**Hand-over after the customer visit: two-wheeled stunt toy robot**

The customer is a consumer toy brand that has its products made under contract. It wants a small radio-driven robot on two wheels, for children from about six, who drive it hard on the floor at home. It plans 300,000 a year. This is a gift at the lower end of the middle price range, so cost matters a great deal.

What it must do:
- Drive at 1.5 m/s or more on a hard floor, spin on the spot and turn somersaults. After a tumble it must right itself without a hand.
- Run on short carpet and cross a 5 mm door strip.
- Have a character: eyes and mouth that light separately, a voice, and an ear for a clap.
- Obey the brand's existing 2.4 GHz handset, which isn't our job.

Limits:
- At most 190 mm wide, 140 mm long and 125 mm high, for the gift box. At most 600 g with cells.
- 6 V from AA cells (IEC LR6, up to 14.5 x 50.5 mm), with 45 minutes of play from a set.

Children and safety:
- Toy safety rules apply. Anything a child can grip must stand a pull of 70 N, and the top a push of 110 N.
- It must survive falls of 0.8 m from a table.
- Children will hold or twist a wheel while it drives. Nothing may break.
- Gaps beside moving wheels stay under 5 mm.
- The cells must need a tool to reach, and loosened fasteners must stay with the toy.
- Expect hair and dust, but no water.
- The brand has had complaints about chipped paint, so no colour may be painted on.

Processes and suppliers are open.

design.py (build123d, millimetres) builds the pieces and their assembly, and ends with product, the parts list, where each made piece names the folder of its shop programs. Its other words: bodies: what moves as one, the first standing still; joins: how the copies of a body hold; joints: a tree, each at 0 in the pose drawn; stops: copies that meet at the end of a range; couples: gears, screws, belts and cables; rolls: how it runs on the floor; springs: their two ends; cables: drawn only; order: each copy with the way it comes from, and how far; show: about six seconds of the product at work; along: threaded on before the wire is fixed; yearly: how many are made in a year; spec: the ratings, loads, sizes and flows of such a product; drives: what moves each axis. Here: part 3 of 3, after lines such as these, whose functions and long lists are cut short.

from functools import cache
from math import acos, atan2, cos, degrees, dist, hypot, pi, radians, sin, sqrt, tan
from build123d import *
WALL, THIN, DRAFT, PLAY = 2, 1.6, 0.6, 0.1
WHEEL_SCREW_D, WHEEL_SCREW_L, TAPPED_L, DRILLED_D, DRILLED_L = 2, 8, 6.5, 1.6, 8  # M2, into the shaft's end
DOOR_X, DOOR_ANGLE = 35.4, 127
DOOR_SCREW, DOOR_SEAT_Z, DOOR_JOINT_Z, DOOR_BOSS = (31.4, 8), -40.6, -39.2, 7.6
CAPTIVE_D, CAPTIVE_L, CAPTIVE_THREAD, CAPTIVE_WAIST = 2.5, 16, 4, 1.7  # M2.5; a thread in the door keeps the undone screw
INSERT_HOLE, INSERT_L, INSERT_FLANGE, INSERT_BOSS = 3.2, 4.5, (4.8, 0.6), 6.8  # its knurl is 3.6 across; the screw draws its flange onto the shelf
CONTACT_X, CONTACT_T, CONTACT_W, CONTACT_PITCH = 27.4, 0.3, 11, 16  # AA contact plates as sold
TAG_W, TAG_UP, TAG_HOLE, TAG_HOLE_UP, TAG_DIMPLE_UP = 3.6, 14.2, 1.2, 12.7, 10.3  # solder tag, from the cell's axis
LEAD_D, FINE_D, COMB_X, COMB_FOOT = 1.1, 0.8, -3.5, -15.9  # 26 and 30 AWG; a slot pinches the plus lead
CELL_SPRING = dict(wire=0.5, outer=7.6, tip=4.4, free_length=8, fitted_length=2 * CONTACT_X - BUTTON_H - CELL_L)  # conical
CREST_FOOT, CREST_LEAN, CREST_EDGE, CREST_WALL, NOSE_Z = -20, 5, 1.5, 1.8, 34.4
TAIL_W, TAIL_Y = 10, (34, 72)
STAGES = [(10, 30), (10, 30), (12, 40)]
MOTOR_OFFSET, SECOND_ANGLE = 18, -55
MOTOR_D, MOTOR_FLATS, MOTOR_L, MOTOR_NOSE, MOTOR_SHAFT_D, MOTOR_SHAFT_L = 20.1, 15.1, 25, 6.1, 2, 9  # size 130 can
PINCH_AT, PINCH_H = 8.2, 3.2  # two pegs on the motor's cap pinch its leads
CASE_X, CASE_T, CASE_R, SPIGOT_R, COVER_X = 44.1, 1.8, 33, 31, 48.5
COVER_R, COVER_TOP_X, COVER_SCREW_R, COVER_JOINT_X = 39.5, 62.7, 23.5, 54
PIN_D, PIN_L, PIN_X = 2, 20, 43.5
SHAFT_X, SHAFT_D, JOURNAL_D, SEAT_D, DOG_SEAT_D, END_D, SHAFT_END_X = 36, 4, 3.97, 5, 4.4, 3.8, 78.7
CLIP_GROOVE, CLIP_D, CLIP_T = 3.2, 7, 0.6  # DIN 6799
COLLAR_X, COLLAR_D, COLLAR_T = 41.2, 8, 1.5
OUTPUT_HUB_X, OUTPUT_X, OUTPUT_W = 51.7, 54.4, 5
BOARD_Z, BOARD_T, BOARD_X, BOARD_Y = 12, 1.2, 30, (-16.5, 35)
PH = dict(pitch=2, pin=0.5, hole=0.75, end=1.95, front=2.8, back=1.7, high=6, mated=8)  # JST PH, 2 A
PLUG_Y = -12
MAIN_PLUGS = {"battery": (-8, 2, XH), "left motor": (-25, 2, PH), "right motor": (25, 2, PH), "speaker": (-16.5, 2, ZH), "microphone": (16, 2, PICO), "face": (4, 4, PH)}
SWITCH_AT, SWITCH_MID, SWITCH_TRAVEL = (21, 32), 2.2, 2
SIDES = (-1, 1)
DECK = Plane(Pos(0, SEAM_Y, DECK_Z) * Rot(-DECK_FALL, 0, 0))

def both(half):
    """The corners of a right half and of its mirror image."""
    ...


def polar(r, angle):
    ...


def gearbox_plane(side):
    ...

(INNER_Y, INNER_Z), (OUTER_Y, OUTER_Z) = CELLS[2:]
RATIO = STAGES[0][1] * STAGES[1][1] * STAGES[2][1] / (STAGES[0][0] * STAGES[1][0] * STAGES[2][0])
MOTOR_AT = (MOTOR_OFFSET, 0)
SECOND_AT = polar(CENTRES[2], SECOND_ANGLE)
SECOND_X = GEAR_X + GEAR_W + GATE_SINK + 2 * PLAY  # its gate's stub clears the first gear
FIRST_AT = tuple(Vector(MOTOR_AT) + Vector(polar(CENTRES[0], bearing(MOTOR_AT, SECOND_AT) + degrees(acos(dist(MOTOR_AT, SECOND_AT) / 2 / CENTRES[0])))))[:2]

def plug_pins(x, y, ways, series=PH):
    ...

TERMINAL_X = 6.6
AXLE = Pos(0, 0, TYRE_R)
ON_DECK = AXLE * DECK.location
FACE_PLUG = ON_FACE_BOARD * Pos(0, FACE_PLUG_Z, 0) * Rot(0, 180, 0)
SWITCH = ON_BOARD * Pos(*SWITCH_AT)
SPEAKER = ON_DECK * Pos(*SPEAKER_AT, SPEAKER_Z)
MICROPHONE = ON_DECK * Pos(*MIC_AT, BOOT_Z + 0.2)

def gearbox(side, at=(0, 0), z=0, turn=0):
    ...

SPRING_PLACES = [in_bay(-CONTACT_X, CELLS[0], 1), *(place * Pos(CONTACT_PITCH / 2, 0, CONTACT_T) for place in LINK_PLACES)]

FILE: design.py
# ---------------------------------------------------------------- product

WHITE, BLACK, RED, GREY, DARK = "#eeeef2 plastic", "#0b0b0d plastic", "#e3121f plastic", "#b4b3b0 plastic", "#38353a plastic"
GREEN, TYRE_RED, PALE, NATURAL, SMOKED = "#22e648 plastic", "#d81b3c rubber", "#d2d3d6 plastic", "#f2efe4 plastic", "#101014 clear"
MOTOR_RPM, MOTOR_RATED, MOTOR_STALL, MESH_YIELD = 12500, 0.0007, 0.0036, 0.9  # rpm, N m, N m, share that a mesh passes on
NAMES = {1: "left", 2: "right"}
UP, UNDER, FORE, AFT, RIGHT = [0, 0, 1], [0, 0, -1], [0, -1, 0], [0, 1, 0], [1, 0, 0]
DECK_UP, DECK_DOWN = list(DECK.z_dir), list(-DECK.z_dir)


def made(name, material, finish, **flags):
    return {name: {"folder": name.lower().replace(" ", "_"), "material": material, "finish": finish, **flags}}


def bought(name, what, material, finish, grams, **flags):
    return {name: {"bought": what, "material": material, "finish": finish, "grams": grams, **flags}}


def point(place, *at):
    return [round(v, 2) for v in (place * Pos(*at)).position]


def copies(name, count, first=1):
    return [f"{name}-{k}" for k in range(first, first + count)]


def put(names, way=None, travel=40):
    step = {"put": names if isinstance(names, list) else [names]}
    return {**step, "from": way, "travel": travel} if way else step


def gearbox_steps(n, side):
    out, back = [side, 0, 0], [-side, 0, 0]
    return [
        {"group": f"{NAMES[n]} axle", "steps": [put(f"Wheel shaft-{n}"), *(put(f"{name}-{n}", out) for name in ("Clutch spring", "Output gear", "Clutch dog")),
                                                put(f"Dog clip-{n}", list(-gearbox_plane(side).y_dir), 15)]},
        {"group": f"{NAMES[n]} cover", "steps": [put(f"Gear cover-{n}"), put(f"Bush-{n}", back)]},
        {"group": f"{NAMES[n]} gearbox", "steps": [
            put(f"Gear case-{n}"), put(f"Inner bush-{n}", out), put([f"Motor-{n}", f"Motor shaft-{n}"], back), put(f"Motor cap-{n}", back), put(copies("Motor screw", 2, 2 * n - 1), back),
            put(f"Motor pinion-{n}", out), put(copies("Gear pin", 2, 2 * n - 1), out), put(f"First gear-{n}", out), put(f"Second gear-{n}", out),
            put(f"@{NAMES[n]} axle", out), put(f"@{NAMES[n]} cover", out), put(copies("Cover screw", 3, 3 * n - 2), out), put(f"Drive hexagon-{n}", out)]},
    ]


def wheel_steps(n, side):
    out, back = [side, 0, 0], [-side, 0, 0]
    return [
        {"group": f"{NAMES[n]} wheel", "steps": [put(f"Rim-{n}"), put(f"Mesh cap-{n}", back), put(f"Wheel hub-{n}", back), put(f"Inner rim-{n}", back),
                                                 put(copies("Rim screw", 4, 4 * n - 3), back), put(f"Tyre-{n}", out)]},
        put(f"@{NAMES[n]} wheel", out), put(f"Wheel screw-{n}", out),
    ]


# ---------------------------------------------------------------- leads

GAP_Y, LOOP_R = -19.4, 3.5  # they rise between the two boards and loop over into their plugs
LOOP_Y = 20  # the spare length of the face's, speaker's and microphone's leads lies in loops that reach back so far
BOARD_TOP = BOARD_Z + BOARD_T


def lead(d, colour, *corners):
    """A lead through corners, measured from the axle's middle; it rounds each with a little more than three diameters' radius."""
    corners = [Vector(corner) for corner in corners]
    ways = [(b - a).normalized() for a, b in zip(corners, corners[1:])]
    stations = [(corners[0], ways[0])]
    for corner, before, after in zip(corners[1:], ways, ways[1:]):
        cut = 3.1 * d * tan(radians(before.get_angle(after)) / 2)
        stations += [(corner - before * cut, before), (corner + after * cut, after)]
    stations.append((corners[-1], ways[-1]))
    return {"d": d, "finish": f"{colour} plastic", "through": [["body", point(AXLE, *at), [round(v, 3) for v in way]] for at, way in stations]}


def off_axle(place, *at):
    return tuple((AXLE.inverse() * place * Pos(*at)).position)


def into_plug(plug, pin):
    """The last two corners of a lead: above its pin, and on the plug."""
    x, ways, series = MAIN_PLUGS[plug]
    x, y = plug_pins(x, PLUG_Y + (series["back"] - series["front"]) / 2, ways, series)[pin]
    return [(x, y, BOARD_TOP + max(series["mated"], PH["mated"]) + LOOP_R + 0.3), (x, y, BOARD_TOP + series["mated"])]


def over_the_edge(plug, pin, x=None):
    above, end = into_plug(plug, pin)
    return [(x or above[0], GAP_Y, above[2]), above, end]


def battery_leads():
    x, tag, low = -CONTACT_X, OUTER_Z + TAG_HOLE_UP, COMB_FOOT + LEAD_D / 2
    plus, minus = (over_the_edge("battery", pin) for pin in range(2))
    return [lead(LEAD_D, "red", (x, OUTER_Y, tag), (COMB_X, OUTER_Y, tag), (COMB_X, 4, low), (COMB_X, -8, low), (plus[0][0], GAP_Y, low + 3), *plus),
            lead(LEAD_D, "black", (x, -OUTER_Y, tag), (x + 6, -OUTER_Y, tag), (x + 14, GAP_Y, tag + 4), (minus[0][0], GAP_Y, tag + 8), *minus)]


def motor_leads(side, plug):
    """Pinched on the motor's cap, then forward along the gear case, outside the board's edge and clear of the chassis's way in: 75 and 90 long."""
    leads = []
    for k, colour in enumerate(("blue", "yellow")):
        tag, pinch, aside = MOTOR_OFFSET + (2 * k - 1) * TERMINAL_X, CASE_X - MOTOR_L - THIN - (0.7 + 1.2 * k) * LEAD_D, BOARD_X + 3.2 - 1.3 * k
        start = [(CASE_X - MOTOR_L - 3, tag), (pinch, tag - 8)] if k else [(pinch, tag)]
        run = [*start, (pinch, PINCH_AT - 5.5 - 1.3 * k), (aside, PINCH_AT - 5.5 - 1.3 * k), (aside, GAP_Y)]
        leads.append(lead(LEAD_D, colour, *((side * x, y, 0) for x, y in run), *over_the_edge(plug, k if side < 0 else 1 - k, side * aside)))
    return leads


def face_leads():
    """105 to 120 long, so that the front half can lie before the open body while it is plugged."""
    leads = []
    for k, colour in enumerate(("red", "green", "white", "blue")):
        x, y, z = off_axle(FACE_PLUG, *plug_pins(0, -0.5, 4)[k], PH["mated"])
        far, back, ends = 8.5 + k, LOOP_Y + k, over_the_edge("face", k)
        leads.append(lead(FINE_D, colour, (x, y, z), (x, back, z), (far, back, z), (far, GAP_Y, z), (far, GAP_Y, z + 5), (ends[0][0], GAP_Y, z + 14), *ends))
    return leads


def deck_lead(colour, tag, plug, pin, far, back):
    """Some 60 long: it is laid over the deck's edge while the chassis slides in, and its loop then lies above the board."""
    above, end = into_plug(plug, pin)
    x, y, z = tag[0], tag[1] - 1, above[2]
    return lead(FINE_D, colour, tag, (x, y, z), (x, back, z), (far, back, z), (far, 0, z), (above[0], -6, z), above, end)


def speaker_leads():
    return [deck_lead(colour, off_axle(SPEAKER, 1.5 - 3 * k, -9, -3.8), "speaker", k, -14 + 1.2 * k, LOOP_Y - 3 + 1.2 * k) for k, colour in enumerate(("white", "grey"))]


def microphone_leads():
    return [deck_lead(colour, off_axle(MICROPHONE, 1.1 - 2.2 * k, 0, -0.2), "microphone", k, 13 + 1.2 * k, LOOP_Y - 6 - 1.2 * k) for k, colour in enumerate(("red", "black"))]


SPRUNG = dict(zip(("End contact-1", *copies("Double contact", 3)), copies("Cell spring", 4)))  # the contacts that carry a spring
MAIN_SOCKETS = ["Battery socket-1", *copies("Two-way socket", 2), "Speaker socket-1", "Microphone socket-1", "Four-way socket-1"]
LAST_PLUGS = [*copies("Two-way plug", 2), "Speaker plug-1", "Microphone plug-1"]  # plugged once the chassis is in the rear shell
CONTACT_SET = "contact set: nickel-plated plates 0.3 x 11, with clinched conical compression springs, wire 0.5, free length 8, 1.2 N/mm"

product = {
    "name": "Turbo Bot two-wheeled stunt robot",
    "yearly": 300000,
    "pieces": {
        **made("Rear shell", "ABS", WHITE), **made("Front shell", "ABS", WHITE),
        **made("Battery door", "ABS", WHITE, threads=[{"male": False, "d": CAPTIVE_D, "pitch": 0.45, "from": [*at, DOOR_SEAT_Z], "to": [*at, DOOR_JOINT_Z]} for at in both([DOOR_SCREW])]),
        **made("Visor", "PC", SMOKED), **made("Eye mask", "ABS", BLACK), **made("Light baffle", "ABS", BLACK),
        **made("Left eye lens", "PC", GREEN), **made("Right eye lens", "PC", GREEN),
        **made("Mouth grille", "ABS", GREY), **made("Mouth lens", "PC", "#1b2429 plastic"),
        **made("Left cheek frame", "ABS", DARK), **made("Right cheek frame", "ABS", DARK), **made("Left door runner", "ABS", DARK), **made("Right door runner", "ABS", DARK),
        **made("Left cheek louvre", "ABS", RED), **made("Right cheek louvre", "ABS", RED), **made("Left door louvre", "ABS", RED), **made("Right door louvre", "ABS", RED),
        **made("Crest", "ABS", RED), **made("Tail skid", "PC", "clear"), **made("Switch cap", "ABS", DARK),
        **made("Speaker clamp", "ABS", BLACK), **made("Microphone boot", "silicone", "black rubber"), **made("Battery box", "ABS", WHITE),
        **made("Clutch spring", "spring steel", "steel"),
        **made("Main board", "FR4", "green"), **made("Face board", "FR4", "green"),
        **made("Gear case", "ABS", BLACK), **made("Gear cover", "ABS", BLACK), **made("Motor cap", "ABS", BLACK),
        **made("Motor pinion", "acetal (POM)", NATURAL), **made("First gear", "PA6", NATURAL), **made("Second gear", "acetal (POM)", NATURAL), **made("Output gear", "PA6", NATURAL),
        **made("Clutch dog", "acetal (POM)", NATURAL), **made("Drive hexagon", "acetal (POM)", NATURAL),
        **made("Wheel shaft", "bolt steel 23MnB4", "nickel",
               threads=[{"male": False, "d": WHEEL_SCREW_D, "pitch": 0.4, "from": [0, 0, SHAFT_END_X - SHAFT_X], "to": [0, 0, SHAFT_END_X - SHAFT_X - TAPPED_L]}]),

        **made("Wheel hub", "ABS", BLACK), **made("Rim", "ABS", PALE), **made("Inner rim", "ABS", PALE), **made("Mesh cap", "ABS", "#97969a plastic"), **made("Tyre", "TPE", TYRE_RED),
        **bought("Motor", "small brushed DC motor 130, 6 V, 12500 rpm, shaft with a flat", "steel", "zinc steel", 16.6),
        **bought("Motor shaft", "small brushed DC motor 130, 6 V, 12500 rpm, shaft with a flat", "steel", "steel", 0.27),
        **bought("Bush", "flanged sintered bush 4 x 8 x 8, flange 12 x 2", "sintered bronze SINT-A50, oil-soaked", "bronze, brass-coloured", 2.82),
        **bought("Inner bush", "sintered bronze bush 4 x 8 x 4", "sintered bronze SINT-A50, oil-soaked", "bronze, brass-coloured", 1.0),
        **bought("Speaker", "film-cone toy loudspeaker 28 mm, 8 ohm, 0.5 W", "zinc steel", "zinc steel", 5.5),
        **bought("Microphone", "electret microphone 6 mm, 2 to 10 V, -42 dB", "aluminium", "aluminium", 0.25),
        **bought("Power switch", "side-lever slide switch, 12 V 0.1 A, 2 mm travel", "zinc steel", "zinc steel", 0.37),
        **bought("Switch lever", "side-lever slide switch, 12 V 0.1 A, 2 mm travel", "pom", "black plastic", 0.04),
        **bought("Two-way socket", "board connector JST PH, 2 ways, 2 A", "PA66", NATURAL, 0.12), **bought("Two-way plug", "board connector JST PH, 2 ways, 2 A", "PA66", NATURAL, 0.1),
        **bought("Four-way socket", "board connector JST PH, 4 ways, 2 A", "PA66", NATURAL, 0.22), **bought("Four-way plug", "board connector JST PH, 4 ways, 2 A", "PA66", NATURAL, 0.2),
        **bought("Battery socket", "board connector JST XH, 2 ways, 3 A", "PA66", NATURAL, 0.25), **bought("Battery plug", "board connector JST XH, 2 ways, 3 A", "PA66", NATURAL, 0.2),
        **bought("Speaker socket", "board connector JST ZH, 2 ways, 1 A", "PA66", NATURAL, 0.06), **bought("Speaker plug", "board connector JST ZH, 2 ways, 1 A", "PA66", NATURAL, 0.04),
        **bought("Microphone socket", "board connector Molex PicoBlade, 2 ways, 1 A", "PA66", NATURAL, 0.05),
        **bought("Microphone plug", "board connector Molex PicoBlade, 2 ways, 1 A", "PA66", NATURAL, 0.03),
        **bought("End contact", CONTACT_SET, "spring steel", "nickel", 0.36, flexible=True), **bought("Plus contact", CONTACT_SET, "spring steel", "nickel", 0.36, flexible=True),
        **bought("Double contact", CONTACT_SET, "spring steel", "nickel", 0.64, flexible=True), **bought("Cell spring", CONTACT_SET, "spring steel", "nickel", 0.15),
        "Cell": {"bought": "CELL AA", "grams": 23},
        "Dog clip": {"bought": f"DIN6799 {CLIP_GROOVE}"},
        "Gear pin": {"bought": f"ISO2338 {PIN_D}x{PIN_L}"},
        "Wheel screw": {"bought": f"ISO7045 M{WHEEL_SCREW_D}x{WHEEL_SCREW_L}", "finish": "blackened steel"},  # with a locking patch
        "Shell screw": {"bought": "TAPPING 2.6x25"},
        **{name: {"bought": "TAPPING 2.6x13"} for name in ("Crest screw", "Tail screw")},
        **bought("Door insert", "flanged heat-set insert M2.5 x 4.5, knurl 3.6, for a hole of 3.2", "brass", "brass", 0.22,
                 threads=[{"male": False, "d": CAPTIVE_D, "pitch": 0.45, "from": [0, 0, INSERT_FLANGE[1]], "to": [0, 0, -INSERT_L]}]),
        "Door screw": {"bought": "captive pan head screw M2.5 x 16, waisted, 4 of thread", "material": "steel", "finish": "zinc steel", "grams": 0.6,
                       "threads": [{"male": True, "d": CAPTIVE_D, "pitch": 0.45, "from": [0, 0, CAPTIVE_THREAD - CAPTIVE_L], "to": [0, 0, -CAPTIVE_L]}]},
        "Face screw": {"bought": "TAPPING 2.2x9.5"},
        **{name: {"bought": "TAPPING 2.6x8"} for name in ("Cover screw", "Motor screw", "Gearbox screw")},
        "Rim screw": {"bought": "TAPPING 2.2x8"},
        **{name: {"bought": "TAPPING 2.2x6.5"} for name in ("Board screw", "Skid screw")},
    },
    "bodies": {
        "body": ["Rear shell-1"],
        **{f"{hand} wheel": [*(f"{name}-{n}" for name in ("Wheel shaft", "Output gear", "Clutch dog", "Dog clip", "Clutch spring", "Drive hexagon", "Wheel hub", "Rim", "Inner rim", "Mesh cap",
                                                                   "Tyre", "Wheel screw")),
                             *copies("Rim screw", 4, 4 * n - 3)] for n, hand in NAMES.items()},
        **{f"{hand} second gear": [f"Second gear-{n}"] for n, hand in NAMES.items()},
        **{f"{hand} first gear": [f"First gear-{n}"] for n, hand in NAMES.items()},
        **{f"{hand} rotor": [f"Motor shaft-{n}", f"Motor pinion-{n}"] for n, hand in NAMES.items()},
        "switch": ["Switch lever-1", "Switch cap-1"],
    },
    "joins": [
        *[[f"{hand} {name}-1", "Front shell-1", "glue"] for hand in ("Left", "Right") for name in ("cheek frame", "cheek louvre")],
        *[[f"{hand} {name}-1", "Battery door-1", "glue"] for hand in ("Left", "Right") for name in ("door runner", "door louvre")],
        ["Mouth grille-1", "Front shell-1", "glue"],
        ["Visor-1", "Eye mask-1", "glue"],  # clear adhesive round its edge, which also keeps dust out from between them
        ["Microphone-1", "Microphone boot-1", "press"],
        ["Speaker-1", "Speaker clamp-1", "glue"],  # a soft bead on its rim, against buzzing
        *[[contact, "Battery box-1", "snap"] for contact in (*SPRUNG, "Plus contact-1")],
        *[[insert, "Battery box-1", "press"] for insert in copies("Door insert", 2)],  # knurled and melted in
        *[[part, "Main board-1", "solder"] for part in (*MAIN_SOCKETS, "Power switch-1")],
        ["Four-way socket-2", "Face board-1", "solder"],
        *[[plug, plug.replace("plug", "socket"), "press"] for plug in ("Battery plug-1", *LAST_PLUGS, *copies("Four-way plug", 2))],  # they click in on two small bumps
        ["Switch cap-1", "Switch lever-1", "press"],  # its flange also keeps it behind the shell
        *[[f"Dog clip-{n}", f"Wheel shaft-{n}", "snap"] for n in NAMES],
        # dog and hexagon sit on knurls; bushes and pins are shut in at both ends; the tyre is stretched over the rim's keys
        *[[f"{a}-{n}", f"{b}-{n}", "press"] for n in NAMES for a, b in (("Motor pinion", "Motor shaft"), ("Clutch dog", "Wheel shaft"), ("Drive hexagon", "Wheel shaft"), ("Bush", "Gear cover"),
                                                                      ("Inner bush", "Gear case"), ("Tyre", "Rim"))],
        *[[pin, f"Gear case-{n}", "press"] for n in NAMES for pin in copies("Gear pin", 2, 2 * n - 1)],
    ],
    "joints": [
        *[{"name": f"{hand} {name}", "type": "hinge", "on": "body", "moves": f"{hand} {name}", "at": point(gearbox(side), *at, z), "axis": [1, 0, 0]}
          for side, hand in zip(SIDES, NAMES.values())
          for name, at, z in (("wheel", (0, 0), COVER_TOP_X), ("second gear", SECOND_AT, SECOND_X), ("first gear", FIRST_AT, SECOND_X), ("rotor", MOTOR_AT, CASE_X))],
        {"name": "power", "type": "slide", "on": "body", "moves": "switch", "at": point(SWITCH, 0, 2, SWITCH_MID), "axis": [1, 0, 0], "range": [-SWITCH_TRAVEL, 0]},
    ],
    "stops": [{"joint": "power", "at": at, "between": ["Switch lever-1", "Power switch-1"]} for at in (-SWITCH_TRAVEL, 0)],
    "couples": [
        {"follows": f"{hand} {follows}", "drive": f"{hand} {drive}", "ratio": -stage[1] / stage[0], "between": [f"{a}-{n}", f"{b}-{n}"]}
        for n, hand in NAMES.items()
        for follows, drive, stage, a, b in (("second gear", "wheel", STAGES[2], "Second gear", "Output gear"), ("first gear", "second gear", STAGES[1], "First gear", "Second gear"),
                                            ("rotor", "first gear", STAGES[0], "Motor pinion", "First gear"))
    ],
    "drives": [{"joint": f"{hand} wheel", "by": [f"Motor-{n}", f"Motor shaft-{n}"], "rated": round(MOTOR_RATED * RATIO * MESH_YIELD**3, 3),
                "peak": round(MOTOR_STALL * RATIO * MESH_YIELD**3, 3), "speed": round(0.8 * MOTOR_RPM * 6 / RATIO)} for n, hand in NAMES.items()],
    "rolls": {"along": FORE, "wheels": [["left wheel", "Tyre-1"], ["right wheel", "Tyre-2"]]},  # it also steers and spins by unlike wheel speeds, and its body swings about the axle
    "springs": [
        *[{"copy": f"Clutch spring-{n}", "from": [f"{NAMES[n]} wheel", point(gearbox(side), 0, 0, COLLAR_X + COLLAR_T)], "to": [f"{NAMES[n]} wheel", point(gearbox(side), 0, 0, OUTPUT_HUB_X)]}
          for n, side in zip(NAMES, SIDES)],
        *[{"copy": spring, "from": ["body", point(place, 0, 0, 0)], "to": ["body", point(place, 0, 0, CELL_SPRING["fitted_length"])]}
          for spring, place in zip(copies("Cell spring", 4), SPRING_PLACES)],
    ],
    # 6 V rail: four AA cells, 2 x 1 + 0.26 + 0.1 + 0.05 = 2.41 A at most, by the red and black leads on a 3 A plug, through a resettable fuse and two
    #   transistors that the power switch opens and shuts. The switch is the stop: off, it cuts the drives and all else.
    #   The fuse holds 1.6 A, which the load passes for 2 s at most, and trips at 2.8 A, under the plug's rating and under what shorted cells give.
    # 3.3 V rail, 50 mA, for controller, speech memory, radio, tilt sensor and microphone: a regulator behind a diode, with 330 uF of its own for 10 ms of a dip.
    #   The controller reads the 6 V rail, and eases the motors off before it falls under 3.5 V.
    # Each motor, 1 A stalled: a bridge of four 4 A transistors, whose high sides are locked against their low sides, by a blue and a yellow lead of 26 AWG on a 2 A plug.
    #   The controller passes through coasting, for 10 us of dead time, at each change. It brakes by shorting the motor, which draws nothing from the cells, and reverses
    #   only a motor that has slowed. It reads each bridge's shunt, holds the current to 1 A, and cuts a motor that takes over 0.4 A for 2 s;
    #   behind that stands a resettable fuse, which holds 0.35 A and trips at 0.75.
    # Tilt sensor, on the main board: braking and reversing rise over 0.8 s to 0.5 m/s2, so that the barrel swings at most 60 degrees forward.
    #   A sudden stop turns it over, which is the toy's somersault; a forward pulse then rights it.
    # Speaker, 0.26 A: a pulsed transistor on the 6 V rail, by the white and grey leads on a 1 A plug of 1.5 pitch.
    # Microphone: a transistor stage to the controller's converter, by a red and a black lead on a plug of 1.25 pitch.
    # Face lamps, 0.1 A: the 6 V rail and three low-side transistors, by four leads. There are no encoders, brakes or fans, and no lead crosses a joint.
    "cables": [*battery_leads(), *motor_leads(-1, "left motor"), *motor_leads(1, "right motor"), *face_leads(), *speaker_leads(), *microphone_leads()],
    "order": [
        *gearbox_steps(1, -1), *gearbox_steps(2, 1),
        {"group": "switch", "steps": [put(["Power switch-1", "Switch lever-1"]), put("Switch cap-1", AFT, 15)]},
        {"group": "main board", "steps": [put("Main board-1"), put("@switch", UP, 15), put(MAIN_SOCKETS, UP, 15)]},
        {"group": "chassis", "steps": [
            put("Battery box-1"), put(copies("Door insert", 2), UP, 20), *(put(list(pair), UNDER) for pair in SPRUNG.items()), put("Plus contact-1", UNDER),
            put("@main board", UP, 20), put(copies("Board screw", 4), UP, 20), put(["Battery plug-1", "Four-way plug-1"], UP, 15)]},
        {"group": "door", "steps": [put("Battery door-1"), put(["Left door louvre-1", "Right door louvre-1"], UNDER, 25), put(["Left door runner-1", "Right door runner-1"], UNDER, 25)]},
        {"group": "crest", "steps": [put("Crest-1"), put("Tail skid-1", DECK_DOWN, 15), put("Skid screw-1", DECK_DOWN, 15)]},
        {"group": "microphone", "steps": [put("Microphone boot-1"), put("Microphone-1", DECK_DOWN, 10)]},
        {"group": "speaker", "steps": [put("Speaker clamp-1"), put("Speaker-1", DECK_UP, 15), put("@microphone", DECK_UP, 15)]},
        put("Rear shell-1"), put("@crest", DECK_UP), {"put": ["@speaker"], "path": [list(DECK.z_dir * -10), [0, -50, 0]]}, put(copies("Crest screw", 2), DECK_DOWN, 20),
        put("Tail screw-1", list(-DECK.y_dir), 20),
        put(["@left gearbox", "@right gearbox"], FORE, 60), put(copies("Gearbox screw", 4), FORE, 60), put("@chassis", FORE, 60),
        {"put": LAST_PLUGS, "path": [[0, 0, 6], [0, -20, 0]]},
        {"group": "face board", "steps": [put("Face board-1"), put("Four-way socket-2", AFT, 15)]},
        {"group": "visor", "steps": [put("Eye mask-1"), put("Visor-1", FORE)]},
        {"group": "front", "steps": [
            put("Front shell-1"), put("@visor", FORE), put(["Left eye lens-1", "Right eye lens-1"], AFT, 60), put("Light baffle-1", AFT, 60), put("@face board", AFT, 50),
            put(copies("Face screw", 3), AFT, 50), put("Mouth lens-1", FORE, 15), put("Mouth grille-1", FORE, 15),
            put(["Left cheek louvre-1", "Right cheek louvre-1"], FORE, 25), put(["Left cheek frame-1", "Right cheek frame-1"], FORE, 50),
            put("Four-way plug-2", AFT, 15)]},  # with the front half standing before the open body
        put("@front", FORE, 70), put(copies("Shell screw", 4), AFT),
        *wheel_steps(1, -1), *wheel_steps(2, 1),
        put(copies("Cell", 4), UNDER), put("@door", [0, *polar(1, 180 + DOOR_ANGLE)], 30), put(copies("Door screw", 2), UNDER, 20),
    ],
    "show": [
        {"light": True, "seconds": 0.5},
        {"move": {"roll": 350}, "seconds": 1.5},
        {"move": {"roll": -200}, "seconds": 2},
        {"move": {"roll": 100}, "seconds": 0.9},
        {"move": {"roll": 0}, "seconds": 0.6},
        {"move": {"power": -SWITCH_TRAVEL}, "light": False, "seconds": 0.5},
    ],
    "spec": {
        "size": [168, 121, 110], "grams": 500, "volts": 6,
        "loads": [  # a child's pull and weight, as in the toy standards
            {"on": "Crest-1", "newtons": 70, "way": DECK_UP, "at": point(ON_DECK, 0, TAIL_Y[1] - 3, CREST_FOOT)},
            {"on": "Rear shell-1", "newtons": 110, "way": UNDER, "at": point(ON_DECK, 25, 15, 0)},
        ],
    },
}
